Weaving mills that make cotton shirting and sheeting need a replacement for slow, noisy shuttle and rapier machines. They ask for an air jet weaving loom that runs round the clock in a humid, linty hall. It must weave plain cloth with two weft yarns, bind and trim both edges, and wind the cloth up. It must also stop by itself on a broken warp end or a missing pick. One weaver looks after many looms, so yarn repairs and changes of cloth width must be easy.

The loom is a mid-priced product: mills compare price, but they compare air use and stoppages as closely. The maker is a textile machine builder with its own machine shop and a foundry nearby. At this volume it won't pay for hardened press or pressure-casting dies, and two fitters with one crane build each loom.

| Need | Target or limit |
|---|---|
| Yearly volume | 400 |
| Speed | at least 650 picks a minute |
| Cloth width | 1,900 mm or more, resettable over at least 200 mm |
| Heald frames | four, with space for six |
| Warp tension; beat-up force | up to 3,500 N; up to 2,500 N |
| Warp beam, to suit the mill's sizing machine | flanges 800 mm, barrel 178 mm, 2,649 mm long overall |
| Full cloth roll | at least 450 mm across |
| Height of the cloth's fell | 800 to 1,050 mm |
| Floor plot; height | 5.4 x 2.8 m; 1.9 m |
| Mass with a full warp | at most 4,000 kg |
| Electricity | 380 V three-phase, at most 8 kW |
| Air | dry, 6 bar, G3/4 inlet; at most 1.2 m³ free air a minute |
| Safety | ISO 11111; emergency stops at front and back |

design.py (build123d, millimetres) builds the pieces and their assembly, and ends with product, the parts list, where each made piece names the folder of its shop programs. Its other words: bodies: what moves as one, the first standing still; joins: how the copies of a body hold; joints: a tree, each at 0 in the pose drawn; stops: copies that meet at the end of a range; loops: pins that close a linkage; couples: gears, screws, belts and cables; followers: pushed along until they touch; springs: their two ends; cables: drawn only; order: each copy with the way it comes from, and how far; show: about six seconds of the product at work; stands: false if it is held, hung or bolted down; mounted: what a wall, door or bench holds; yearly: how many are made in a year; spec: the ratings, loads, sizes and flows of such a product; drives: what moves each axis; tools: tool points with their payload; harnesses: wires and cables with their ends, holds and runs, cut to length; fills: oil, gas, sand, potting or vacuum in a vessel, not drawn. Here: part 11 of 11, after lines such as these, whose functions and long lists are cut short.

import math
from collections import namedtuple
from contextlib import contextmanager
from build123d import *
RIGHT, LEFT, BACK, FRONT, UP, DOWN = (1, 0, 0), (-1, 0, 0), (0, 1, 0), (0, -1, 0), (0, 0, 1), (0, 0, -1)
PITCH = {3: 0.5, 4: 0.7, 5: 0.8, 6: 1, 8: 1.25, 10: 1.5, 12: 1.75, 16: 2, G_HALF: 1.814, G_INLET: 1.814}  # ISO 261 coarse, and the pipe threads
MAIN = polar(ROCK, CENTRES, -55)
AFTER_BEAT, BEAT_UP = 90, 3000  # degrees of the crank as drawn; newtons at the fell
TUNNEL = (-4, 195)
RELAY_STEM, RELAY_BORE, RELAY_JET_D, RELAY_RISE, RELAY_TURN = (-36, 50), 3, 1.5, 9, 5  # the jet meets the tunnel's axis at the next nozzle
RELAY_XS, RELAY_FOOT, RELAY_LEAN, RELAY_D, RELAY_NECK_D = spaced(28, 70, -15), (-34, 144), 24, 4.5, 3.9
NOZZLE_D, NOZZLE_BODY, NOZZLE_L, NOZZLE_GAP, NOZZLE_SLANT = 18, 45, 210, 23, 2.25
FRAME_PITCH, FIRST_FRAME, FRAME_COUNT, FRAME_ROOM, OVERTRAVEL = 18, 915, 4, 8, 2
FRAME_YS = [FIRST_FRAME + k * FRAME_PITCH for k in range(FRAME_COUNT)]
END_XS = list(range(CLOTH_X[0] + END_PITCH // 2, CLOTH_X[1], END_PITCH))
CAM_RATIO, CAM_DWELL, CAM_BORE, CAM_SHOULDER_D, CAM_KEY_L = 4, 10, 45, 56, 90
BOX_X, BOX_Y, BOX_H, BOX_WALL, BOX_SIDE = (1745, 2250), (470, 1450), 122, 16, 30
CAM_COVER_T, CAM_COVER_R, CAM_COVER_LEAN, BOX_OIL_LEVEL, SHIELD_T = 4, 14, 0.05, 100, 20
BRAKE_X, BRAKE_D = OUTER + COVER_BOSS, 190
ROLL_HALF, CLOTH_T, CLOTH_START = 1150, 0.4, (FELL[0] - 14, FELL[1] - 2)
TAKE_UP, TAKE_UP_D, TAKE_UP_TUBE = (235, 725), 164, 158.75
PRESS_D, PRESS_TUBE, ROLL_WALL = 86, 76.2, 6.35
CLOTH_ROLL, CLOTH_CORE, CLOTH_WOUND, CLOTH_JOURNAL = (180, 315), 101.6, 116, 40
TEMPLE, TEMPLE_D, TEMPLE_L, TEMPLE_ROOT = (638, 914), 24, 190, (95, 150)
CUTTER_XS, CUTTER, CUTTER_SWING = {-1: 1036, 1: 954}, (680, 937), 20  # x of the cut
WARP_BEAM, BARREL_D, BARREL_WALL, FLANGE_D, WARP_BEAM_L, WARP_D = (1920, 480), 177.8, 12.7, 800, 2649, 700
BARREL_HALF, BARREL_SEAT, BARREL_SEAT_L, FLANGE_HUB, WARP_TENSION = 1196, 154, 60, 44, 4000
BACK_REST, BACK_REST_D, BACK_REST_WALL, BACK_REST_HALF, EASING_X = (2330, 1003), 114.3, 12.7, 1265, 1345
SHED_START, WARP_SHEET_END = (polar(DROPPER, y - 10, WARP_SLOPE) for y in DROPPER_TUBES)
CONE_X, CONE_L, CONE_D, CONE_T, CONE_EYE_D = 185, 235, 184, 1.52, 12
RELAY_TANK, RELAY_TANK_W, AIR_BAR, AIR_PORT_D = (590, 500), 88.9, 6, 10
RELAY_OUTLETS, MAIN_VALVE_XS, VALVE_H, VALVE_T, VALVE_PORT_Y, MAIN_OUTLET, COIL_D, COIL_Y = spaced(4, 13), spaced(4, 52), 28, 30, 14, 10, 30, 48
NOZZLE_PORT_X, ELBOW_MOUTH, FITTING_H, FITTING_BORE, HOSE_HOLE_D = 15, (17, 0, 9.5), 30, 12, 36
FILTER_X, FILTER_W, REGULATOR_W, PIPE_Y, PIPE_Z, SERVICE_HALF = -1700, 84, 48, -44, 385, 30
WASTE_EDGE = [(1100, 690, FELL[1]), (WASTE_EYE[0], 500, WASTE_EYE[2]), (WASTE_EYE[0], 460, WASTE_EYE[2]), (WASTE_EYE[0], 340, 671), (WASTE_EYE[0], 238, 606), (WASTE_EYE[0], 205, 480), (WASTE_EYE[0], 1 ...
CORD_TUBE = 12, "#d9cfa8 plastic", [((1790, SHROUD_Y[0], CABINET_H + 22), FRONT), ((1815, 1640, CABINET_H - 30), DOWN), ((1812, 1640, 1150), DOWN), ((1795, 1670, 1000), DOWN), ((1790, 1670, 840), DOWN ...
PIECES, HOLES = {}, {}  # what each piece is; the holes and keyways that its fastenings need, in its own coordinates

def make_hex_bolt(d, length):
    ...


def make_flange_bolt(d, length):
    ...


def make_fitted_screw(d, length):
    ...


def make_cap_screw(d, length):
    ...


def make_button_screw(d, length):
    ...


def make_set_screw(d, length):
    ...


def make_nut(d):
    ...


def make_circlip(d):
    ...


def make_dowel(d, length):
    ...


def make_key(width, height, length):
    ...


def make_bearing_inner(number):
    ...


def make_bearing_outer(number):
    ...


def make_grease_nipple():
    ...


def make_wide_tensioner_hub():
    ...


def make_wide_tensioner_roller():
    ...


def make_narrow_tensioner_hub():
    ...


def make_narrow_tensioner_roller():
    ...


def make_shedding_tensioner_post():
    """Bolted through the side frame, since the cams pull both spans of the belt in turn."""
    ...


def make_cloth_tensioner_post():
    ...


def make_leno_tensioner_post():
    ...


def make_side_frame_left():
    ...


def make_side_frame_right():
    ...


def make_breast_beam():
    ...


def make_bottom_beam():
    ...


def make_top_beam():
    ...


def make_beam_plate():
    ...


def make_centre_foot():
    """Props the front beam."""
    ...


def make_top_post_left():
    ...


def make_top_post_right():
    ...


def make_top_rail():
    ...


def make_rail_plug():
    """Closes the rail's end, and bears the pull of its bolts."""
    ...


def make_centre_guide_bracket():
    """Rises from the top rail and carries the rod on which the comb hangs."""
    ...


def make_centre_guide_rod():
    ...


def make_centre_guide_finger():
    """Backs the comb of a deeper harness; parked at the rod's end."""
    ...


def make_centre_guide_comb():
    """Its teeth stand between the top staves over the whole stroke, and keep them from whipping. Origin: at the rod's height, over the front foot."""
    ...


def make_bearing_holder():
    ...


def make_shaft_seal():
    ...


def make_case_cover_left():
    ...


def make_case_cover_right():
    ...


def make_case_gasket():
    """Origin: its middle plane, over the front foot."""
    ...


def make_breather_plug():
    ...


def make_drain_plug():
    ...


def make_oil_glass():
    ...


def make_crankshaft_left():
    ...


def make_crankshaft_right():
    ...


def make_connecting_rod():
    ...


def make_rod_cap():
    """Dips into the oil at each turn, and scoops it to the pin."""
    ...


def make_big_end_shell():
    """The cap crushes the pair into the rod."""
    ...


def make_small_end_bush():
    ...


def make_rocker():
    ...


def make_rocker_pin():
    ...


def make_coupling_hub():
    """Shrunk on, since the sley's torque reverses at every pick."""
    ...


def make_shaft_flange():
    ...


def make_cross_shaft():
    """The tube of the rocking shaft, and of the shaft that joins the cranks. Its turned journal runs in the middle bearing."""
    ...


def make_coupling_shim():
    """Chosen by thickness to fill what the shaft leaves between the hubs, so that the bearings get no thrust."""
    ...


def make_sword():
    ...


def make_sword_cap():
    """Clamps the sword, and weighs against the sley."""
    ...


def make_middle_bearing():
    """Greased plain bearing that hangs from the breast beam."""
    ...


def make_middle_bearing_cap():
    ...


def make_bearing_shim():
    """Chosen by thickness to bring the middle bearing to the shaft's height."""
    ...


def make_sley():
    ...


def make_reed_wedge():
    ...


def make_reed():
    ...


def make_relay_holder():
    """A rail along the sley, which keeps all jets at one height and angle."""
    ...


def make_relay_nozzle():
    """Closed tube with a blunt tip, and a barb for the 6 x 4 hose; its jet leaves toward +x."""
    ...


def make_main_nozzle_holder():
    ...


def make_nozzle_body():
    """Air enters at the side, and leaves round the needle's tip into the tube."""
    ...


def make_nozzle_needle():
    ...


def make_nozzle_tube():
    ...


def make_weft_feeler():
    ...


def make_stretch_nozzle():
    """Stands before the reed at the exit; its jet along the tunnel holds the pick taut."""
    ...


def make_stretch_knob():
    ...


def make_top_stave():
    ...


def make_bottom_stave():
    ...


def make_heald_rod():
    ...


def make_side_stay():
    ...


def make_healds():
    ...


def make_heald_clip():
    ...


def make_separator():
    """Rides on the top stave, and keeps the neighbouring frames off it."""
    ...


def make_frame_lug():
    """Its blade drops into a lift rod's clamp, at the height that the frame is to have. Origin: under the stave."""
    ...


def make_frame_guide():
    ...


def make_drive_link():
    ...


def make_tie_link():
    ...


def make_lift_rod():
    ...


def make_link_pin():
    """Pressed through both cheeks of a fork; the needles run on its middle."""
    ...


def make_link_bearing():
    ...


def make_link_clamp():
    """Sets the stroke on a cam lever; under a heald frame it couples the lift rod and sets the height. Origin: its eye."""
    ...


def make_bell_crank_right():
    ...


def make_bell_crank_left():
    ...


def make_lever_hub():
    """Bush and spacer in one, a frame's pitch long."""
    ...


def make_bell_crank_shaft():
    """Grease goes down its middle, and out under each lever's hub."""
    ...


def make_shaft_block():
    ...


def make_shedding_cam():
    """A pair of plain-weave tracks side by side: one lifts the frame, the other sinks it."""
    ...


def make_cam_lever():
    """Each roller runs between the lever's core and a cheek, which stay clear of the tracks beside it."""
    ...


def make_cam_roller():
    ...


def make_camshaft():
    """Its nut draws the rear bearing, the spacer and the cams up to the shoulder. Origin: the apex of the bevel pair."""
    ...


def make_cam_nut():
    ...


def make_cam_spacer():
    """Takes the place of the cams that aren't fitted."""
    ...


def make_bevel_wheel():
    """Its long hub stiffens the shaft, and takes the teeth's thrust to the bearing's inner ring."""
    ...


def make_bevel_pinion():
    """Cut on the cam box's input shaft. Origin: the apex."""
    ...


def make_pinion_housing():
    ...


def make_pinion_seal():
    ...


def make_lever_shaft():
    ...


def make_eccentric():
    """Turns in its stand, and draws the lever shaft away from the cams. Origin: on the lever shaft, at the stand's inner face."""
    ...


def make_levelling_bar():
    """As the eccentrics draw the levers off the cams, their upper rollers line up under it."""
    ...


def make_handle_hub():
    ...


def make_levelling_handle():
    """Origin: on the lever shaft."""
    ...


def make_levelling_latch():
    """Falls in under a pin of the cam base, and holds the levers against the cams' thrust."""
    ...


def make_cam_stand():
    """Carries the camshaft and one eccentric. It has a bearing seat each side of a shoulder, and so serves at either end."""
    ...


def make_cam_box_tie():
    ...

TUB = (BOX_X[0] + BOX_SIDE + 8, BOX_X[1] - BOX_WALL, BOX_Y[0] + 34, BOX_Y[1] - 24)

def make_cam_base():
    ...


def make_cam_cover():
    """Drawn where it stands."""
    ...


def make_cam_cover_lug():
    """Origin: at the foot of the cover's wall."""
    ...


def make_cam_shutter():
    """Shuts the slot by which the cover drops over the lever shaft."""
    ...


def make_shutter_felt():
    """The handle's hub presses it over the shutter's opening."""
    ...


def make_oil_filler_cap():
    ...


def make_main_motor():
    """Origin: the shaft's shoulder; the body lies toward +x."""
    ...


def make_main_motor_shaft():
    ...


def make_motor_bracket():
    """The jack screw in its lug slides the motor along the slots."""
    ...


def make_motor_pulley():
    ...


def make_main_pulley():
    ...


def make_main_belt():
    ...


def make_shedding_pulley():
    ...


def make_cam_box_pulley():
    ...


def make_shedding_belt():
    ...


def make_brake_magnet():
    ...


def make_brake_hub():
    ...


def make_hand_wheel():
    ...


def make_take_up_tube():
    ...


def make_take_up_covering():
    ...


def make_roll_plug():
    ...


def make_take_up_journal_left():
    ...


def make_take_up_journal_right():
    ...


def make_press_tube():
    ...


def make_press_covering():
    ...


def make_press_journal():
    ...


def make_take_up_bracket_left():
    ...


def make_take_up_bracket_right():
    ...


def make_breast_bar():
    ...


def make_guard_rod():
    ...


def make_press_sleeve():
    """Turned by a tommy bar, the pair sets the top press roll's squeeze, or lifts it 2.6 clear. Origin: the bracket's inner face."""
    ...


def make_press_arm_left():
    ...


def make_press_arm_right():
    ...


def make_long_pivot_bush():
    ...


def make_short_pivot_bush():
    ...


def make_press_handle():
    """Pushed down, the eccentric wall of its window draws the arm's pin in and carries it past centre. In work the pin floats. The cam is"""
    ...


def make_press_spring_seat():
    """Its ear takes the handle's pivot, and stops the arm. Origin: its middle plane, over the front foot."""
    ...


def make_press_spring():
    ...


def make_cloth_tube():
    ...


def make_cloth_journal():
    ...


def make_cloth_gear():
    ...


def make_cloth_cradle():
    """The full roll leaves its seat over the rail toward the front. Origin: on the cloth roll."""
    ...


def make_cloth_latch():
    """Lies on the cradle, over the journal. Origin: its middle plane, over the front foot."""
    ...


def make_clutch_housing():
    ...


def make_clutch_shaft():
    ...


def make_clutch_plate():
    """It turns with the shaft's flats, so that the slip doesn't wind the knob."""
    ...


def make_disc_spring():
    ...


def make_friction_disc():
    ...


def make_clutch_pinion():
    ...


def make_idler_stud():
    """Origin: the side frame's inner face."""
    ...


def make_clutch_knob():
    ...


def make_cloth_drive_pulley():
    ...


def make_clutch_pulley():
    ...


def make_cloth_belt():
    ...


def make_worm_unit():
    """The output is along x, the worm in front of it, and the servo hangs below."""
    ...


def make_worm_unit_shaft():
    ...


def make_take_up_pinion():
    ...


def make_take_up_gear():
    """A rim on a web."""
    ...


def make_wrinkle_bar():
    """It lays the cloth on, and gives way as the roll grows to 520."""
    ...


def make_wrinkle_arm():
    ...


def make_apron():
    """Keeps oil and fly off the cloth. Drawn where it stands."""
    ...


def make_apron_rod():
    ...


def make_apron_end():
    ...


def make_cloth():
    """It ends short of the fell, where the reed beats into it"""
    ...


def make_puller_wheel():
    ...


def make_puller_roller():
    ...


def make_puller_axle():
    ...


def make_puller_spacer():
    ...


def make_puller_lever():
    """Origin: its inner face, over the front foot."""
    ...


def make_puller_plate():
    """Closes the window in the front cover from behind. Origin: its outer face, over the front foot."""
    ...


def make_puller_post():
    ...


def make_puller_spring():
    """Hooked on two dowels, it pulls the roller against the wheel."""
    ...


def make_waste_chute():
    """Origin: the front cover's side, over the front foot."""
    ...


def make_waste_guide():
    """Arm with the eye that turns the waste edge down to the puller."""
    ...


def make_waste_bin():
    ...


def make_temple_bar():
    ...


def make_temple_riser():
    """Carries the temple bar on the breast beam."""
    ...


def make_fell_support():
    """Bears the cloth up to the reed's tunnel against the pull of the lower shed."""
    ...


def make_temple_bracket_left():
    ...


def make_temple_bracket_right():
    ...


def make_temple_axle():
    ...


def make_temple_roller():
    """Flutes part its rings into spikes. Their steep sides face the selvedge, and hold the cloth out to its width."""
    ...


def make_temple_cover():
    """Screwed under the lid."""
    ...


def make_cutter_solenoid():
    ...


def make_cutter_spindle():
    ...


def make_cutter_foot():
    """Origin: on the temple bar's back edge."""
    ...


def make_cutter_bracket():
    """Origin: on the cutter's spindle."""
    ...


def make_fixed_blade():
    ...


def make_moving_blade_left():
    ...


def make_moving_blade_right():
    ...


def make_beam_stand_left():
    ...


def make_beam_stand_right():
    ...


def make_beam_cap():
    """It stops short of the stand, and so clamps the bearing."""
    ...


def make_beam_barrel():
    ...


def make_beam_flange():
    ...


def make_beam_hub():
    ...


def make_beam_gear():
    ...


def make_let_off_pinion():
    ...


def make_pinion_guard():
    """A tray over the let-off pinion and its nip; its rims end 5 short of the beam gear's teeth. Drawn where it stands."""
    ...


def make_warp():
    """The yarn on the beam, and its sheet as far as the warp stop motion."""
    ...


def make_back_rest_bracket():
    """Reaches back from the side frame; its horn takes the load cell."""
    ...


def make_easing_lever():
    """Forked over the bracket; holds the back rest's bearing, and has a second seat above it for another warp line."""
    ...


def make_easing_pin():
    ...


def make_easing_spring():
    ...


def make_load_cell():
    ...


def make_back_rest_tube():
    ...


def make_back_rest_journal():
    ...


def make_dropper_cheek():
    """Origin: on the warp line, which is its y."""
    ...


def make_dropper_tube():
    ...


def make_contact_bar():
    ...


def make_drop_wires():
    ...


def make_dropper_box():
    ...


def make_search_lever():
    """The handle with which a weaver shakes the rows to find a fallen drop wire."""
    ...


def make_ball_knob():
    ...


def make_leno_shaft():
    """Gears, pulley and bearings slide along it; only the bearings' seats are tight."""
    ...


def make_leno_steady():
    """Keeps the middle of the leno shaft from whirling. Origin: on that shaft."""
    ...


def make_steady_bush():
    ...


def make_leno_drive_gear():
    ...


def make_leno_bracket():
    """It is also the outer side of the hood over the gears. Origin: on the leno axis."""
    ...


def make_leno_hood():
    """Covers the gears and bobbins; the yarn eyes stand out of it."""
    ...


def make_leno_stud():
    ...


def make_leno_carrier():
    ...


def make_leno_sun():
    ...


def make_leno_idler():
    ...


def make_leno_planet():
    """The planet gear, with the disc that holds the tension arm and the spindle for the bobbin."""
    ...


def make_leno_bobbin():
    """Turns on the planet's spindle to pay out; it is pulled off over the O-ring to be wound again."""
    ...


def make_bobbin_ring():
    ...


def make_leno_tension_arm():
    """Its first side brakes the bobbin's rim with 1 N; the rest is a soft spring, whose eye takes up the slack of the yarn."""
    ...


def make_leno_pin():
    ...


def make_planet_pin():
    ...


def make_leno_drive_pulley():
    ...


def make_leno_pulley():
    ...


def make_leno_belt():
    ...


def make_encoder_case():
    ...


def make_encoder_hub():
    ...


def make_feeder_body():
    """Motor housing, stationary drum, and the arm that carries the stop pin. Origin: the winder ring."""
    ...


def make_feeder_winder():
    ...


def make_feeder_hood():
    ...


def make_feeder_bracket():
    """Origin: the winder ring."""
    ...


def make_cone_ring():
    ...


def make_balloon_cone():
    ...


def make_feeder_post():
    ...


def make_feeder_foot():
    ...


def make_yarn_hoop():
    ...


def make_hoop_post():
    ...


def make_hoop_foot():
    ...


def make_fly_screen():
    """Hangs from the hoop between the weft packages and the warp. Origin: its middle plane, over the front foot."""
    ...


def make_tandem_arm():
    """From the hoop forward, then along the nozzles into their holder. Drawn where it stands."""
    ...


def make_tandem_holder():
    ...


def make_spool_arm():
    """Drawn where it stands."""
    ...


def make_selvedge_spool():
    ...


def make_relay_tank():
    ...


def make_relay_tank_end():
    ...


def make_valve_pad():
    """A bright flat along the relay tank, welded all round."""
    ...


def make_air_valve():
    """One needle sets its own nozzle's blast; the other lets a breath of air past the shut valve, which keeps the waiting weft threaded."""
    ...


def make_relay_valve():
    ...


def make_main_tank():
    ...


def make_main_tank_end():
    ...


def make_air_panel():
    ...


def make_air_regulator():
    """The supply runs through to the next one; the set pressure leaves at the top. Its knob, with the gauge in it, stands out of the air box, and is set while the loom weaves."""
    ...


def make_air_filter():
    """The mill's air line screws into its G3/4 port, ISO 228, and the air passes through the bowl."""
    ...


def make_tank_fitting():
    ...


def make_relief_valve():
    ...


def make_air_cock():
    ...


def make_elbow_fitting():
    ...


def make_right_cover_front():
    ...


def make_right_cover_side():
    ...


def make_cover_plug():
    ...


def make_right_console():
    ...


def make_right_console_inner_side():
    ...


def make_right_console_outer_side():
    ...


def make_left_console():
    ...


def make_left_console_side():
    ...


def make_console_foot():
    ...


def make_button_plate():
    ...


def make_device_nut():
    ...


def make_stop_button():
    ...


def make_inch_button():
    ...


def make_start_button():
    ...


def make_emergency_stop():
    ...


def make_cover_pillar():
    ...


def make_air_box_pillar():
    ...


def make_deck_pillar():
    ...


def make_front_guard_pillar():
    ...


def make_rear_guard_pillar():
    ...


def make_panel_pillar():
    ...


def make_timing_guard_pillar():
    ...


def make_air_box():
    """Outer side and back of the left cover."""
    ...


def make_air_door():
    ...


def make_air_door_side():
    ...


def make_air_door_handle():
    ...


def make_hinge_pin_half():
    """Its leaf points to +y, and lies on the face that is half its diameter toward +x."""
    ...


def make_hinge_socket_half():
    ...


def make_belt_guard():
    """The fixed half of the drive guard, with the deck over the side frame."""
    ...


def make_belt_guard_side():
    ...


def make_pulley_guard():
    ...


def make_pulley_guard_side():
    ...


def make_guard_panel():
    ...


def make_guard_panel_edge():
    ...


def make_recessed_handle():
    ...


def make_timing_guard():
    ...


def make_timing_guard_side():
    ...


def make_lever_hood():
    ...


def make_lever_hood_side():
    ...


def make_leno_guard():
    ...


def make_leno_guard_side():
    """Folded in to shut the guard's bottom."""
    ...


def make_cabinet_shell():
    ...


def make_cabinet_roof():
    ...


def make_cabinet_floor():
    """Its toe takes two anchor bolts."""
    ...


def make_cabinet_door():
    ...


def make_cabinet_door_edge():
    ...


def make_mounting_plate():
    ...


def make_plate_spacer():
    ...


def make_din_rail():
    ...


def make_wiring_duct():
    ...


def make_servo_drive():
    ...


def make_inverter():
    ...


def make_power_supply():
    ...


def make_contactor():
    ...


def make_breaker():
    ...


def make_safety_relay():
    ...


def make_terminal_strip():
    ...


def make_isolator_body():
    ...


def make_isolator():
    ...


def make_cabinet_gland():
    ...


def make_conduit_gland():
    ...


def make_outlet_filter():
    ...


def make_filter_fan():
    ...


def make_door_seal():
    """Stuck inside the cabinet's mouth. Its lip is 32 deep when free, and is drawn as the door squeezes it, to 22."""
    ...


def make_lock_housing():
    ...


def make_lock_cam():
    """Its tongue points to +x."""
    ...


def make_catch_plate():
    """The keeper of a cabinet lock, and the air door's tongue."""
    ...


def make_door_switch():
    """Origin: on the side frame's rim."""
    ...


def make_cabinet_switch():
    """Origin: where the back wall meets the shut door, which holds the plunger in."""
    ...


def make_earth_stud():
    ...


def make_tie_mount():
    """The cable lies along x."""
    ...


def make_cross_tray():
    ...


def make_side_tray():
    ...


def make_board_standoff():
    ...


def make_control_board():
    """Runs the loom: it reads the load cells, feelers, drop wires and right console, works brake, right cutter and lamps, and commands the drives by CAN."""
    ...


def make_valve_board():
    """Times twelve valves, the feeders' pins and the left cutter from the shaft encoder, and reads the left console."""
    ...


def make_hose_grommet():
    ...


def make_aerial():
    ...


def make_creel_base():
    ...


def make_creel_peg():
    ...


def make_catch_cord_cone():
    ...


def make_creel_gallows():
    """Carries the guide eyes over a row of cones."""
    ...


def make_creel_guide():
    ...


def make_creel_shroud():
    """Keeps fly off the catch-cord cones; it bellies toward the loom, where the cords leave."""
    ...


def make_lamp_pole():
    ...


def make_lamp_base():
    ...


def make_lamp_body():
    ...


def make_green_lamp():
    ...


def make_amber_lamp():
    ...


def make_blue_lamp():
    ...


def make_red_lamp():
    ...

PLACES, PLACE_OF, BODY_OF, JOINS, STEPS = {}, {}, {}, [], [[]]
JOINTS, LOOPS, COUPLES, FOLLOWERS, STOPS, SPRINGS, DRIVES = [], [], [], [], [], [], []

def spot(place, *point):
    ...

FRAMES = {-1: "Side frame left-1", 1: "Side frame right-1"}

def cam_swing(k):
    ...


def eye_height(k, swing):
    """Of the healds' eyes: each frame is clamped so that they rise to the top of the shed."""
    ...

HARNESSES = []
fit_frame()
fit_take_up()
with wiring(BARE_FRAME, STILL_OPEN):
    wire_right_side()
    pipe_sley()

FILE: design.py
for piece, holes in HOLES.items():  # a bought unit names its tapped holes
    if "bought" in PIECES[piece] and (tapped := [(place, sizes) for kind, place, sizes in holes.values() if kind == "thread"]):
        PIECES[piece]["threads"] = [{"male": False, "d": d, "pitch": PITCH[d], "from": spot(place), "to": spot(place, 0, 0, -depth)} for place, (d, _, depth) in tapped]


def yarn(d, *points):
    """Straight runs of yarn between points (body, place)."""
    runs = [(a, b, list((Vector(b[1]) - Vector(a[1])).normalized())) for a, b in zip(points, points[1:])]
    return [{"d": d, "finish": "#f3f1ec paint", "through": [[body, list(place), way] for body, place in (a, b)]} for a, b, way in runs]


YARNS = []
for n, x in list(enumerate(END_XS))[::3]:
    if min(abs(x - nozzle) for nozzle in RELAY_XS) < RELAY_D:
        continue
    k = n % FRAME_COUNT
    YARNS += yarn(1.2, ("frame", (x, *WARP_SHEET_END)), ("frame", (x, *SHED_START)), (f"heald frame {k + 1}", (x, FRAME_YS[k] + 3, eye_height(k, cam_swing(k)))), ("frame", (x, *CLOTH_START)))
for place, s in zip(PLACES["Balloon cone"], (1, 0)):  # each weft, from its feeder through the tandem nozzle to the main nozzle
    main, tandem = PLACES["Nozzle body"][s], PLACES["Nozzle body"][2 + s]
    YARNS += yarn(1, ("frame", spot(place, CONE_L + 30, 0, 0)), ("frame", spot(tandem, -8, 0, 0))) + yarn(1, ("frame", spot(tandem, NOZZLE_L, 0, 0)), ("sley", spot(main, -8, 0, 0)))
YARNS += yarn(9, *(("frame", point) for point in WASTE_EDGE))
YARNS.append({"d": CORD_TUBE[0], "finish": CORD_TUBE[1], "through": [["frame", point, way] for point, way in CORD_TUBE[2]]})


def weaving(angle, step):
    roll = lambda d: round(math.degrees(angle / 18 / (d / 2)), 2)
    cutting = -CUTTER_SWING * (angle % 360 == 300)
    rolls = {"take-up": -roll(TAKE_UP_D), "guide roll": roll(PRESS_D), "back rest": roll(BACK_REST_D), "warp beam": roll(WARP_D), "temple left": roll(TEMPLE_D), "temple right": roll(TEMPLE_D)}
    return {"move": {"main shaft": angle, **rolls, "feeder 1": 2 * angle, "feeder 2": 2 * angle, "cutter left": cutting, "cutter right": cutting, "levelling": 0}, "seconds": step / 240, "steady": True}


def air(first, second, bore):
    """A passage between two mouths (copy, point); hoses lead from each passage to the next."""
    start, end = (spot(PLACE_OF[copy], *point) for copy, point in (first, second))
    return {"of": "air", "bar": AIR_BAR, "in": start, "out": end, "bore": bore}


IN_FITTING = (0, 0, FITTING_H - 2)
FLOWS = [
    air(("Air filter-1", (2 - FILTER_W / 2, PIPE_Y, -8)), ("Tank fitting-4", IN_FITTING), AIR_PORT_D),
    air(("Tank fitting-1", IN_FITTING), ("Relay valve-1", (RELAY_OUTLETS[0], VALVE_PORT_Y, VALVE_H - 2)), RELAY_BORE),
    air(("Tank fitting-2", IN_FITTING), ("Air valve-5", (MAIN_OUTLET, VALVE_PORT_Y, VALVE_H - 2)), RELAY_BORE),
]


def placed(piece, shape):
    return [place * shape for place in PLACES[piece]]


if __name__ == "__main__":
    assembly = Compound(children=[
        *placed("Side frame left", make_side_frame_left()),  # Side frame left
        *placed("Bearing holder", make_bearing_holder()),  # Bearing holder
        *placed("Bearing inner 6210", make_bearing_inner(6210)),  # Bearing inner 6210
        *placed("Bearing outer 6210", make_bearing_outer(6210)),  # Bearing outer 6210
        *placed("Cap screw M10x35", make_cap_screw(10, 35)),  # Cap screw M10x35
        *placed("Crankshaft left", make_crankshaft_left()),  # Crankshaft left
        *placed("Big end shell", make_big_end_shell()),  # Big end shell
        *placed("Connecting rod", make_connecting_rod()),  # Connecting rod
        *placed("Small end bush", make_small_end_bush()),  # Small end bush
        *placed("Rod cap", make_rod_cap()),  # Rod cap
        *placed("Fitted screw M8x30", make_fitted_screw(8, 30)),  # Fitted screw M8x30
        *placed("Rocker", make_rocker()),  # Rocker
        *placed("Rocker pin", make_rocker_pin()),  # Rocker pin
        *placed("Case gasket", make_case_gasket()),  # Case gasket
        *placed("Case cover left", make_case_cover_left()),  # Case cover left
        *placed("Oil glass", make_oil_glass()),  # Oil glass
        *placed("Dowel 10x28", make_dowel(10, 28)),  # Dowel 10x28
        *placed("Cap screw M8x25", make_cap_screw(8, 25)),  # Cap screw M8x25
        *placed("Drain plug", make_drain_plug()),  # Drain plug
        *placed("Breather plug", make_breather_plug()),  # Breather plug
        *placed("Shaft seal", make_shaft_seal()),  # Shaft seal
        *placed("Key 14x9x56", make_key(14, 9, 56)),  # Key 14x9x56
        *placed("Coupling hub", make_coupling_hub()),  # Coupling hub
        *placed("Bottom beam", make_bottom_beam()),  # Bottom beam
        *placed("Beam plate", make_beam_plate()),  # Beam plate
        *placed("Cross tray", make_cross_tray()),  # Cross tray
        *placed("Hex bolt M16x35", make_hex_bolt(16, 35)),  # Hex bolt M16x35
        *placed("Earth stud", make_earth_stud()),  # Earth stud
        *placed("Bell crank shaft", make_bell_crank_shaft()),  # Bell crank shaft
        *placed("Grease nipple", make_grease_nipple()),  # Grease nipple
        *placed("Bell crank right", make_bell_crank_right()),  # Bell crank right
        *placed("Lever hub", make_lever_hub()),  # Lever hub
        *placed("Link bearing", make_link_bearing()),  # Link bearing
        *placed("Circlip 38", make_circlip(38)),  # Circlip 38
        *placed("Shaft block", make_shaft_block()),  # Shaft block
        *placed("Set screw M8x8", make_set_screw(8, 8)),  # Set screw M8x8
        *placed("Hex bolt M12x35", make_hex_bolt(12, 35)),  # Hex bolt M12x35
        *placed("Bell crank left", make_bell_crank_left()),  # Bell crank left
        *placed("Breast beam", make_breast_beam()),  # Breast beam
        *placed("Top beam", make_top_beam()),  # Top beam
        *placed("Take up tube", make_take_up_tube()),  # Take up tube
        *placed("Roll plug", make_roll_plug()),  # Roll plug
        *placed("Take up journal left", make_take_up_journal_left()),  # Take up journal left
        *placed("Take up journal right", make_take_up_journal_right()),  # Take up journal right
        *placed("Take up covering", make_take_up_covering()),  # Take up covering
        *placed("Leno shaft", make_leno_shaft()),  # Leno shaft
        *placed("Leno steady", make_leno_steady()),  # Leno steady
        *placed("Steady bush", make_steady_bush()),  # Steady bush
        *placed("Key 6x6x25", make_key(6, 6, 25)),  # Key 6x6x25
        *placed("Leno drive gear", make_leno_drive_gear()),  # Leno drive gear
        *placed("Side frame right", make_side_frame_right()),  # Side frame right
        *placed("Crankshaft right", make_crankshaft_right()),  # Crankshaft right
        *placed("Case cover right", make_case_cover_right()),  # Case cover right
        *placed("Dowel 12x35", make_dowel(12, 35)),  # Dowel 12x35
        *placed("Centre foot", make_centre_foot()),  # Centre foot
        *placed("Side tray", make_side_tray()),  # Side tray
        *placed("Button screw M6x12", make_button_screw(6, 12)),  # Button screw M6x12
        *placed("Relay tank", make_relay_tank()),  # Relay tank
        *placed("Relay tank end", make_relay_tank_end()),  # Relay tank end
        *placed("Valve pad", make_valve_pad()),  # Valve pad
        *placed("Relay valve", make_relay_valve()),  # Relay valve
        *placed("Cap screw M4x35", make_cap_screw(4, 35)),  # Cap screw M4x35
        *placed("Air valve", make_air_valve()),  # Air valve
        *placed("Air cock", make_air_cock()),  # Air cock
        *placed("Tank fitting", make_tank_fitting()),  # Tank fitting
        *placed("Relief valve", make_relief_valve()),  # Relief valve
        *placed("Cross shaft", make_cross_shaft()),  # Cross shaft
        *placed("Shaft flange", make_shaft_flange()),  # Shaft flange
        *placed("Coupling shim", make_coupling_shim()),  # Coupling shim
        *placed("Bearing shim", make_bearing_shim()),  # Bearing shim
        *placed("Middle bearing", make_middle_bearing()),  # Middle bearing
        *placed("Middle bearing cap", make_middle_bearing_cap()),  # Middle bearing cap
        *placed("Cap screw M10x50", make_cap_screw(10, 50)),  # Cap screw M10x50
        *placed("Sword", make_sword()),  # Sword
        *placed("Sword cap", make_sword_cap()),  # Sword cap
        *placed("Cap screw M12x45", make_cap_screw(12, 45)),  # Cap screw M12x45
        *placed("Sley", make_sley()),  # Sley
        *placed("Reed", make_reed()),  # Reed
        *placed("Reed wedge", make_reed_wedge()),  # Reed wedge
        *placed("Cap screw M5x35", make_cap_screw(5, 35)),  # Cap screw M5x35
        *placed("Relay holder", make_relay_holder()),  # Relay holder
        *placed("Relay nozzle", make_relay_nozzle()),  # Relay nozzle
        *placed("Cap screw M5x20", make_cap_screw(5, 20)),  # Cap screw M5x20
        *placed("Main nozzle holder", make_main_nozzle_holder()),  # Main nozzle holder
        *placed("Nozzle body", make_nozzle_body()),  # Nozzle body
        *placed("Nozzle tube", make_nozzle_tube()),  # Nozzle tube
        *placed("Nozzle needle", make_nozzle_needle()),  # Nozzle needle
        *placed("Elbow fitting", make_elbow_fitting()),  # Elbow fitting
        *placed("Weft feeler", make_weft_feeler()),  # Weft feeler
        *placed("Stretch nozzle", make_stretch_nozzle()),  # Stretch nozzle
        *placed("Stretch knob", make_stretch_knob()),  # Stretch knob
        *placed("Worm unit", make_worm_unit()),  # Worm unit
        *placed("Worm unit shaft", make_worm_unit_shaft()),  # Worm unit shaft
        *placed("Press tube", make_press_tube()),  # Press tube
        *placed("Press journal", make_press_journal()),  # Press journal
        *placed("Press covering", make_press_covering()),  # Press covering
        *placed("Bearing inner 6205", make_bearing_inner(6205)),  # Bearing inner 6205
        *placed("Bearing outer 6205", make_bearing_outer(6205)),  # Bearing outer 6205
        *placed("Press arm left", make_press_arm_left()),  # Press arm left
        *placed("Press arm right", make_press_arm_right()),  # Press arm right
        *placed("Long pivot bush", make_long_pivot_bush()),  # Long pivot bush
        *placed("Press spring seat", make_press_spring_seat()),  # Press spring seat
        *placed("Dowel 10x65", make_dowel(10, 65)),  # Dowel 10x65
        *placed("Press spring", make_press_spring()),  # Press spring
        *placed("Cap screw M8x35", make_cap_screw(8, 35)),  # Cap screw M8x35
        *placed("Press handle", make_press_handle()),  # Press handle
        *placed("Short pivot bush", make_short_pivot_bush()),  # Short pivot bush
        *placed("Take up bracket left", make_take_up_bracket_left()),  # Take up bracket left
        *placed("Breast bar", make_breast_bar()),  # Breast bar
        *placed("Guard rod", make_guard_rod()),  # Guard rod
        *placed("Press sleeve", make_press_sleeve()),  # Press sleeve
        *placed("Take up bracket right", make_take_up_bracket_right()),  # Take up bracket right
        *placed("Apron", make_apron()),  # Apron
        *placed("Apron rod", make_apron_rod()),  # Apron rod
        *placed("Apron end", make_apron_end()),  # Apron end
        *placed("Hex bolt M8x20", make_hex_bolt(8, 20)),  # Hex bolt M8x20
        *placed("Wrinkle bar", make_wrinkle_bar()),  # Wrinkle bar
        *placed("Wrinkle arm", make_wrinkle_arm()),  # Wrinkle arm
        *placed("Clutch housing", make_clutch_housing()),  # Clutch housing
        *placed("Bearing inner 6204", make_bearing_inner(6204)),  # Bearing inner 6204
        *placed("Bearing outer 6204", make_bearing_outer(6204)),  # Bearing outer 6204
        *placed("Clutch shaft", make_clutch_shaft()),  # Clutch shaft
        *placed("Friction disc", make_friction_disc()),  # Friction disc
        *placed("Clutch pinion", make_clutch_pinion()),  # Clutch pinion
        *placed("Clutch plate", make_clutch_plate()),  # Clutch plate
        *placed("Disc spring", make_disc_spring()),  # Disc spring
        *placed("Clutch knob", make_clutch_knob()),  # Clutch knob
        *placed("Circlip 20", make_circlip(20)),  # Circlip 20
        *placed("Key 14x9x36", make_key(14, 9, 36)),  # Key 14x9x36
        *placed("Cloth drive pulley", make_cloth_drive_pulley()),  # Cloth drive pulley
        *placed("Clutch pulley", make_clutch_pulley()),  # Clutch pulley
        *placed("Cloth tensioner post", make_cloth_tensioner_post()),  # Cloth tensioner post
        *placed("Narrow tensioner hub", make_narrow_tensioner_hub()),  # Narrow tensioner hub
        *placed("Narrow tensioner roller", make_narrow_tensioner_roller()),  # Narrow tensioner roller
        *placed("Cloth belt", make_cloth_belt()),  # Cloth belt
        *placed("Key 8x7x40", make_key(8, 7, 40)),  # Key 8x7x40
        *placed("Take up pinion", make_take_up_pinion()),  # Take up pinion
        *placed("Key 14x9x45", make_key(14, 9, 45)),  # Key 14x9x45
        *placed("Take up gear", make_take_up_gear()),  # Take up gear
        *placed("Cloth cradle", make_cloth_cradle()),  # Cloth cradle
        *placed("Idler stud", make_idler_stud()),  # Idler stud
        *placed("Cloth tube", make_cloth_tube()),  # Cloth tube
        *placed("Cloth journal", make_cloth_journal()),  # Cloth journal
        *placed("Key 12x8x32", make_key(12, 8, 32)),  # Key 12x8x32
        *placed("Cloth gear", make_cloth_gear()),  # Cloth gear
        *placed("Cloth latch", make_cloth_latch()),  # Cloth latch
        *placed("Temple riser", make_temple_riser()),  # Temple riser
        *placed("Temple bar", make_temple_bar()),  # Temple bar
        *placed("Fell support", make_fell_support()),  # Fell support
        *placed("Hex bolt M12x75", make_hex_bolt(12, 75)),  # Hex bolt M12x75
        *placed("Cutter foot", make_cutter_foot()),  # Cutter foot
        *placed("Cutter bracket", make_cutter_bracket()),  # Cutter bracket
        *placed("Cutter solenoid", make_cutter_solenoid()),  # Cutter solenoid
        *placed("Cutter spindle", make_cutter_spindle()),  # Cutter spindle
        *placed("Cap screw M3x6", make_cap_screw(3, 6)),  # Cap screw M3x6
        *placed("Fixed blade", make_fixed_blade()),  # Fixed blade
        *placed("Moving blade left", make_moving_blade_left()),  # Moving blade left
        *placed("Temple bracket left", make_temple_bracket_left()),  # Temple bracket left
        *placed("Temple roller", make_temple_roller()),  # Temple roller
        *placed("Temple axle", make_temple_axle()),  # Temple axle
        *placed("Temple cover", make_temple_cover()),  # Temple cover
        *placed("Cap screw M4x10", make_cap_screw(4, 10)),  # Cap screw M4x10
        *placed("Moving blade right", make_moving_blade_right()),  # Moving blade right
        *placed("Temple bracket right", make_temple_bracket_right()),  # Temple bracket right
        *placed("Cover pillar", make_cover_pillar()),  # Cover pillar
        *placed("Right cover front", make_right_cover_front()),  # Right cover front
        *placed("Right cover side", make_right_cover_side()),  # Right cover side
        *placed("Puller plate", make_puller_plate()),  # Puller plate
        *placed("Puller post", make_puller_post()),  # Puller post
        *placed("Waste chute", make_waste_chute()),  # Waste chute
        *placed("Cover plug", make_cover_plug()),  # Cover plug
        *placed("Puller lever", make_puller_lever()),  # Puller lever
        *placed("Puller spacer", make_puller_spacer()),  # Puller spacer
        *placed("Puller roller", make_puller_roller()),  # Puller roller
        *placed("Puller axle", make_puller_axle()),  # Puller axle
        *placed("Puller spring", make_puller_spring()),  # Puller spring
        *placed("Puller wheel", make_puller_wheel()),  # Puller wheel
        *placed("Flange bolt M16x25", make_flange_bolt(16, 25)),  # Flange bolt M16x25
        *placed("Brake magnet", make_brake_magnet()),  # Brake magnet
        *placed("Brake hub", make_brake_hub()),  # Brake hub
        *placed("Main pulley", make_main_pulley()),  # Main pulley
        *placed("Shedding pulley", make_shedding_pulley()),  # Shedding pulley
        *placed("Hand wheel", make_hand_wheel()),  # Hand wheel
        *placed("Panel pillar", make_panel_pillar()),  # Panel pillar
        *placed("Cam box tie", make_cam_box_tie()),  # Cam box tie
        *placed("Hex bolt M16x45", make_hex_bolt(16, 45)),  # Hex bolt M16x45
        *placed("Cam base", make_cam_base()),  # Cam base
        *placed("Camshaft", make_camshaft()),  # Camshaft
        *placed("Key 14x9x90", make_key(14, 9, 90)),  # Key 14x9x90
        *placed("Shedding cam", make_shedding_cam()),  # Shedding cam
        *placed("Cam spacer", make_cam_spacer()),  # Cam spacer
        *placed("Lever shaft", make_lever_shaft()),  # Lever shaft
        *placed("Cam lever", make_cam_lever()),  # Cam lever
        *placed("Cam roller", make_cam_roller()),  # Cam roller
        *placed("Link pin", make_link_pin()),  # Link pin
        *placed("Key 10x8x56", make_key(10, 8, 56)),  # Key 10x8x56
        *placed("Eccentric", make_eccentric()),  # Eccentric
        *placed("Levelling bar", make_levelling_bar()),  # Levelling bar
        *placed("Bearing inner 6208", make_bearing_inner(6208)),  # Bearing inner 6208
        *placed("Bearing outer 6208", make_bearing_outer(6208)),  # Bearing outer 6208
        *placed("Cam stand", make_cam_stand()),  # Cam stand
        *placed("Key 12x8x90", make_key(12, 8, 90)),  # Key 12x8x90
        *placed("Bevel wheel", make_bevel_wheel()),  # Bevel wheel
        *placed("Cam nut", make_cam_nut()),  # Cam nut
        *placed("Bevel pinion", make_bevel_pinion()),  # Bevel pinion
        *placed("Pinion housing", make_pinion_housing()),  # Pinion housing
        *placed("Pinion seal", make_pinion_seal()),  # Pinion seal
        *placed("Cam box pulley", make_cam_box_pulley()),  # Cam box pulley
        *placed("Cam cover", make_cam_cover()),  # Cam cover
        *placed("Cam cover lug", make_cam_cover_lug()),  # Cam cover lug
        *placed("Oil filler cap", make_oil_filler_cap()),  # Oil filler cap
        *placed("Cam shutter", make_cam_shutter()),  # Cam shutter
        *placed("Shutter felt", make_shutter_felt()),  # Shutter felt
        *placed("Handle hub", make_handle_hub()),  # Handle hub
        *placed("Levelling handle", make_levelling_handle()),  # Levelling handle
        *placed("Levelling latch", make_levelling_latch()),  # Levelling latch
        *placed("Shedding tensioner post", make_shedding_tensioner_post()),  # Shedding tensioner post
        *placed("Wide tensioner hub", make_wide_tensioner_hub()),  # Wide tensioner hub
        *placed("Wide tensioner roller", make_wide_tensioner_roller()),  # Wide tensioner roller
        *placed("Shedding belt", make_shedding_belt()),  # Shedding belt
        *placed("Motor bracket", make_motor_bracket()),  # Motor bracket
        *placed("Main motor", make_main_motor()),  # Main motor
        *placed("Main motor shaft", make_main_motor_shaft()),  # Main motor shaft
        *placed("Motor pulley", make_motor_pulley()),  # Motor pulley
        *placed("Nut M10", make_nut(10)),  # Nut M10
        *placed("Main belt", make_main_belt()),  # Main belt
        *placed("Top post left", make_top_post_left()),  # Top post left
        *placed("Top post right", make_top_post_right()),  # Top post right
        *placed("Frame guide", make_frame_guide()),  # Frame guide
        *placed("Flange bolt M8x75", make_flange_bolt(8, 75)),  # Flange bolt M8x75
        *placed("Drive link", make_drive_link()),  # Drive link
        *placed("Link clamp", make_link_clamp()),  # Link clamp
        *placed("Tie link", make_tie_link()),  # Tie link
        *placed("Lift rod", make_lift_rod()),  # Lift rod
        *placed("Top stave", make_top_stave()),  # Top stave
        *placed("Heald rod", make_heald_rod()),  # Heald rod
        *placed("Healds", make_healds()),  # Healds
        *placed("Heald clip", make_heald_clip()),  # Heald clip
        *placed("Bottom stave", make_bottom_stave()),  # Bottom stave
        *placed("Side stay", make_side_stay()),  # Side stay
        *placed("Separator", make_separator()),  # Separator
        *placed("Frame lug", make_frame_lug()),  # Frame lug
        *placed("Leno bracket", make_leno_bracket()),  # Leno bracket
        *placed("Leno hood", make_leno_hood()),  # Leno hood
        *placed("Leno stud", make_leno_stud()),  # Leno stud
        *placed("Leno carrier", make_leno_carrier()),  # Leno carrier
        *placed("Leno sun", make_leno_sun()),  # Leno sun
        *placed("Leno idler", make_leno_idler()),  # Leno idler
        *placed("Leno pin", make_leno_pin()),  # Leno pin
        *placed("Leno planet", make_leno_planet()),  # Leno planet
        *placed("Planet pin", make_planet_pin()),  # Planet pin
        *placed("Leno tension arm", make_leno_tension_arm()),  # Leno tension arm
        *placed("Leno bobbin", make_leno_bobbin()),  # Leno bobbin
        *placed("Bobbin ring", make_bobbin_ring()),  # Bobbin ring
        *placed("Encoder case", make_encoder_case()),  # Encoder case
        *placed("Encoder hub", make_encoder_hub()),  # Encoder hub
        *placed("Leno drive pulley", make_leno_drive_pulley()),  # Leno drive pulley
        *placed("Leno pulley", make_leno_pulley()),  # Leno pulley
        *placed("Leno tensioner post", make_leno_tensioner_post()),  # Leno tensioner post
        *placed("Leno belt", make_leno_belt()),  # Leno belt
        *placed("Let off pinion", make_let_off_pinion()),  # Let off pinion
        *placed("Pinion guard", make_pinion_guard()),  # Pinion guard
        *placed("Beam stand left", make_beam_stand_left()),  # Beam stand left
        *placed("Beam stand right", make_beam_stand_right()),  # Beam stand right
        *placed("Beam barrel", make_beam_barrel()),  # Beam barrel
        *placed("Beam hub", make_beam_hub()),  # Beam hub
        *placed("Beam flange", make_beam_flange()),  # Beam flange
        *placed("Set screw M12x30", make_set_screw(12, 30)),  # Set screw M12x30
        *placed("Beam gear", make_beam_gear()),  # Beam gear
        *placed("Bearing inner 6212", make_bearing_inner(6212)),  # Bearing inner 6212
        *placed("Bearing outer 6212", make_bearing_outer(6212)),  # Bearing outer 6212
        *placed("Beam cap", make_beam_cap()),  # Beam cap
        *placed("Deck pillar", make_deck_pillar()),  # Deck pillar
        *placed("Belt guard", make_belt_guard()),  # Belt guard
        *placed("Belt guard side", make_belt_guard_side()),  # Belt guard side
        *placed("Front guard pillar", make_front_guard_pillar()),  # Front guard pillar
        *placed("Rear guard pillar", make_rear_guard_pillar()),  # Rear guard pillar
        *placed("Pulley guard", make_pulley_guard()),  # Pulley guard
        *placed("Pulley guard side", make_pulley_guard_side()),  # Pulley guard side
        *placed("Recessed handle", make_recessed_handle()),  # Recessed handle
        *placed("Guard panel", make_guard_panel()),  # Guard panel
        *placed("Guard panel edge", make_guard_panel_edge()),  # Guard panel edge
        *placed("Lever hood", make_lever_hood()),  # Lever hood
        *placed("Lever hood side", make_lever_hood_side()),  # Lever hood side
        *placed("Timing guard pillar", make_timing_guard_pillar()),  # Timing guard pillar
        *placed("Timing guard", make_timing_guard()),  # Timing guard
        *placed("Timing guard side", make_timing_guard_side()),  # Timing guard side
        *placed("Dropper cheek", make_dropper_cheek()),  # Dropper cheek
        *placed("Dropper tube", make_dropper_tube()),  # Dropper tube
        *placed("Contact bar", make_contact_bar()),  # Contact bar
        *placed("Drop wires", make_drop_wires()),  # Drop wires
        *placed("Dropper box", make_dropper_box()),  # Dropper box
        *placed("Search lever", make_search_lever()),  # Search lever
        *placed("Ball knob", make_ball_knob()),  # Ball knob
        *placed("Back rest bracket", make_back_rest_bracket()),  # Back rest bracket
        *placed("Load cell", make_load_cell()),  # Load cell
        *placed("Easing spring", make_easing_spring()),  # Easing spring
        *placed("Back rest tube", make_back_rest_tube()),  # Back rest tube
        *placed("Back rest journal", make_back_rest_journal()),  # Back rest journal
        *placed("Easing lever", make_easing_lever()),  # Easing lever
        *placed("Easing pin", make_easing_pin()),  # Easing pin
        *placed("Top rail", make_top_rail()),  # Top rail
        *placed("Centre guide bracket", make_centre_guide_bracket()),  # Centre guide bracket
        *placed("Rail plug", make_rail_plug()),  # Rail plug
        *placed("Centre guide rod", make_centre_guide_rod()),  # Centre guide rod
        *placed("Centre guide comb", make_centre_guide_comb()),  # Centre guide comb
        *placed("Centre guide finger", make_centre_guide_finger()),  # Centre guide finger
        *placed("Lamp pole", make_lamp_pole()),  # Lamp pole
        *placed("Leno guard", make_leno_guard()),  # Leno guard
        *placed("Leno guard side", make_leno_guard_side()),  # Leno guard side
        *placed("Air box pillar", make_air_box_pillar()),  # Air box pillar
        *placed("Air box", make_air_box()),  # Air box
        *placed("Hinge pin half", make_hinge_pin_half()),  # Hinge pin half
        *placed("Air panel", make_air_panel()),  # Air panel
        *placed("Main tank", make_main_tank()),  # Main tank
        *placed("Main tank end", make_main_tank_end()),  # Main tank end
        *placed("Air filter", make_air_filter()),  # Air filter
        *placed("Air regulator", make_air_regulator()),  # Air regulator
        *placed("Board standoff", make_board_standoff()),  # Board standoff
        *placed("Valve board", make_valve_board()),  # Valve board
        *placed("Cabinet gland", make_cabinet_gland()),  # Cabinet gland
        *placed("Device nut", make_device_nut()),  # Device nut
        *placed("Door switch", make_door_switch()),  # Door switch
        *placed("Feeder foot", make_feeder_foot()),  # Feeder foot
        *placed("Feeder post", make_feeder_post()),  # Feeder post
        *placed("Feeder bracket", make_feeder_bracket()),  # Feeder bracket
        *placed("Cone ring", make_cone_ring()),  # Cone ring
        *placed("Balloon cone", make_balloon_cone()),  # Balloon cone
        *placed("Feeder body", make_feeder_body()),  # Feeder body
        *placed("Feeder winder", make_feeder_winder()),  # Feeder winder
        *placed("Feeder hood", make_feeder_hood()),  # Feeder hood
        *placed("Cabinet shell", make_cabinet_shell()),  # Cabinet shell
        *placed("Cabinet roof", make_cabinet_roof()),  # Cabinet roof
        *placed("Cabinet floor", make_cabinet_floor()),  # Cabinet floor
        *placed("Plate spacer", make_plate_spacer()),  # Plate spacer
        *placed("Creel base", make_creel_base()),  # Creel base
        *placed("Creel gallows", make_creel_gallows()),  # Creel gallows
        *placed("Creel guide", make_creel_guide()),  # Creel guide
        *placed("Catch plate", make_catch_plate()),  # Catch plate
        *placed("Cabinet switch", make_cabinet_switch()),  # Cabinet switch
        *placed("Isolator body", make_isolator_body()),  # Isolator body
        *placed("Isolator", make_isolator()),  # Isolator
        *placed("Conduit gland", make_conduit_gland()),  # Conduit gland
        *placed("Mounting plate", make_mounting_plate()),  # Mounting plate
        *placed("Control board", make_control_board()),  # Control board
        *placed("Din rail", make_din_rail()),  # Din rail
        *placed("Wiring duct", make_wiring_duct()),  # Wiring duct
        *placed("Breaker", make_breaker()),  # Breaker
        *placed("Contactor", make_contactor()),  # Contactor
        *placed("Terminal strip", make_terminal_strip()),  # Terminal strip
        *placed("Power supply", make_power_supply()),  # Power supply
        *placed("Safety relay", make_safety_relay()),  # Safety relay
        *placed("Inverter", make_inverter()),  # Inverter
        *placed("Servo drive", make_servo_drive()),  # Servo drive
        *placed("Emergency stop", make_emergency_stop()),  # Emergency stop
        *placed("Inch button", make_inch_button()),  # Inch button
        *placed("Filter fan", make_filter_fan()),  # Filter fan
        *placed("Outlet filter", make_outlet_filter()),  # Outlet filter
        *placed("Door seal", make_door_seal()),  # Door seal
        *placed("Creel peg", make_creel_peg()),  # Creel peg
        *placed("Catch cord cone", make_catch_cord_cone()),  # Catch cord cone
        *placed("Aerial", make_aerial()),  # Aerial
        *placed("Air door", make_air_door()),  # Air door
        *placed("Air door side", make_air_door_side()),  # Air door side
        *placed("Air door handle", make_air_door_handle()),  # Air door handle
        *placed("Hinge socket half", make_hinge_socket_half()),  # Hinge socket half
        *placed("Console foot", make_console_foot()),  # Console foot
        *placed("Right console", make_right_console()),  # Right console
        *placed("Right console inner side", make_right_console_inner_side()),  # Right console inner side
        *placed("Right console outer side", make_right_console_outer_side()),  # Right console outer side
        *placed("Button plate", make_button_plate()),  # Button plate
        *placed("Stop button", make_stop_button()),  # Stop button
        *placed("Start button", make_start_button()),  # Start button

        *placed("Waste guide", make_waste_guide()),  # Waste guide
        *placed("Left console", make_left_console()),  # Left console
        *placed("Left console side", make_left_console_side()),  # Left console side
        *placed("Hose grommet", make_hose_grommet()),  # Hose grommet
        *placed("Yarn hoop", make_yarn_hoop()),  # Yarn hoop
        *placed("Hoop post", make_hoop_post()),  # Hoop post
        *placed("Hoop foot", make_hoop_foot()),  # Hoop foot
        *placed("Fly screen", make_fly_screen()),  # Fly screen
        *placed("Spool arm", make_spool_arm()),  # Spool arm
        *placed("Tandem arm", make_tandem_arm()),  # Tandem arm
        *placed("Selvedge spool", make_selvedge_spool()),  # Selvedge spool
        *placed("Tandem holder", make_tandem_holder()),  # Tandem holder
        *placed("Lamp base", make_lamp_base()),  # Lamp base
        *placed("Lamp body", make_lamp_body()),  # Lamp body
        *placed("Green lamp", make_green_lamp()),  # Green lamp
        *placed("Amber lamp", make_amber_lamp()),  # Amber lamp
        *placed("Blue lamp", make_blue_lamp()),  # Blue lamp
        *placed("Red lamp", make_red_lamp()),  # Red lamp
        *placed("Cabinet door", make_cabinet_door()),  # Cabinet door
        *placed("Cabinet door edge", make_cabinet_door_edge()),  # Cabinet door edge
        *placed("Lock housing", make_lock_housing()),  # Lock housing
        *placed("Lock cam", make_lock_cam()),  # Lock cam
        *placed("Tie mount", make_tie_mount()),  # Tie mount
        *placed("Warp", make_warp()),  # Warp
        *placed("Cloth", make_cloth()),  # Cloth
        *placed("Creel shroud", make_creel_shroud()),  # Creel shroud
        *placed("Waste bin", make_waste_bin()),  # Waste bin
    ])

product = {
    "name": "Air jet weaving loom, 210 cm",
    "yearly": 400,

    "pieces": PIECES,
    "bodies": {body: [copy for copy in BODY_OF if BODY_OF[copy] == body] for body in dict.fromkeys(BODY_OF.values())},
    "joins": JOINS,
    "joints": JOINTS,
    "loops": LOOPS,
    "couples": COUPLES,
    "followers": FOLLOWERS,
    "stops": STOPS,
    "springs": SPRINGS,
    "drives": DRIVES,
    "tools": [{"on": "Cloth tube-1", "at": [0, *CLOTH_ROLL], "payload_kg": 200}, {"on": "Beam barrel-1", "at": [0, *WARP_BEAM], "payload_kg": 550}],
    "fills": [*({"in": frame, "of": "mineral oil", "litres": 2} for frame in FRAMES.values()), {"in": "Cam base-1", "of": "mineral oil", "litres": round((TUB[1] - TUB[0]) * (TUB[3] - TUB[2]) * (BOX_OIL_LEVEL - BOX_WALL) / 1.1e6)}],
    "stands": False,
    "mounted": ["Side frame left-1", "Side frame right-1", "Centre foot-1", "Cam base-1", "Feeder foot-1", "Cabinet shell-1", "Cabinet floor-1", "Waste bin-1"],  # anchored to the floor, but for the bin, which only stands on it
    # Supplies: 380 V three-phase, 16 A, by 4 x 4 to the terminals and the isolator. Breaker 1 feeds the drives through both contactors; breakers 2 and 3
    # each feed a power supply of 24 V 10 A, the first for the control board, the second for the valve board by 2 x 2.5. Dry air at 6 bar enters the filter.
    # Main motor 4 kW: inverter, 4 x 2.5 screened. Take-up and let-off servos 1 kW: a servo drive each, 4 x 0.75 and 6 x 0.25 screened. A CAN bus commands them.
    # Control board: brake 2.5 A, 2 x 0.75; right cutter 1 A, 2 x 0.34; cabinet fan, 0.75 wires; signal tower, 5 x 0.34; warp stop motion, 3 x 0.34;
    # load cells, 2 x 0.25 screened; weft feelers, 3 x 0.14; right buttons, 0.5 wires; aerial, coax; link to the valve board, 8 x 0.25 screened.
    # Valve board: twelve air valves 0.4 A and left cutter 1 A, 2 x 0.34; feeders 4 A, 4 x 0.75; shaft encoder, 5 x 0.25 screened; left buttons, 0.5 wires.
    # All three emergency stops and the interlocks of the air door and cabinet door lie in series in the safety relay's two channels; it drops both contactors.
    "harnesses": HARNESSES,
    "cables": YARNS,  # warp, weft and catch cords
    "order": STEPS[0],
    "show": [weaving(360 * pick + end, end - start) for pick in range(CAM_RATIO) for start, end in ((0, 240), (240, 300), (300, 360))],
    "spec": {
        "size": [4820, 2495, 1690],
        "grams": 3380000,
        "volts": 380,
        "watts": 7000,
        "mates": [["Motor bracket-1", "IEC 132M base"], ["Motor pulley-1", "keyed hub 38"], ["Crankshaft right-1", "keyed shaft 45", [BRAKE_X, *MAIN], RIGHT], ["Take up pinion-1", "keyed hub 30"], ["Bearing holder-1", "housing seat 6210"], ["Right console-1", "22 hole"], ["Air filter-1", "G3/4"]],
        "flows": FLOWS,
        "work": [{"drive": "main shaft", "by": "motor", "out": "sley", "travel": 24, "newtons": BEAT_UP * TUNNEL[1]}, {"drive": "main shaft", "by": "motor", "out": "heald frame 1", "travel": 80, "newtons": 1500}],
        "loads": [{"on": "Sley-1", "newtons": BEAT_UP, "way": BACK}, {"on": "Back rest tube-1", "newtons": WARP_TENSION, "way": FRONT}, {"on": "Breast bar-1", "newtons": WARP_TENSION, "way": BACK}, {"in": "Relay tank-1", "bar": AIR_BAR}, {"in": "Main tank-1", "bar": AIR_BAR}],
    },
}
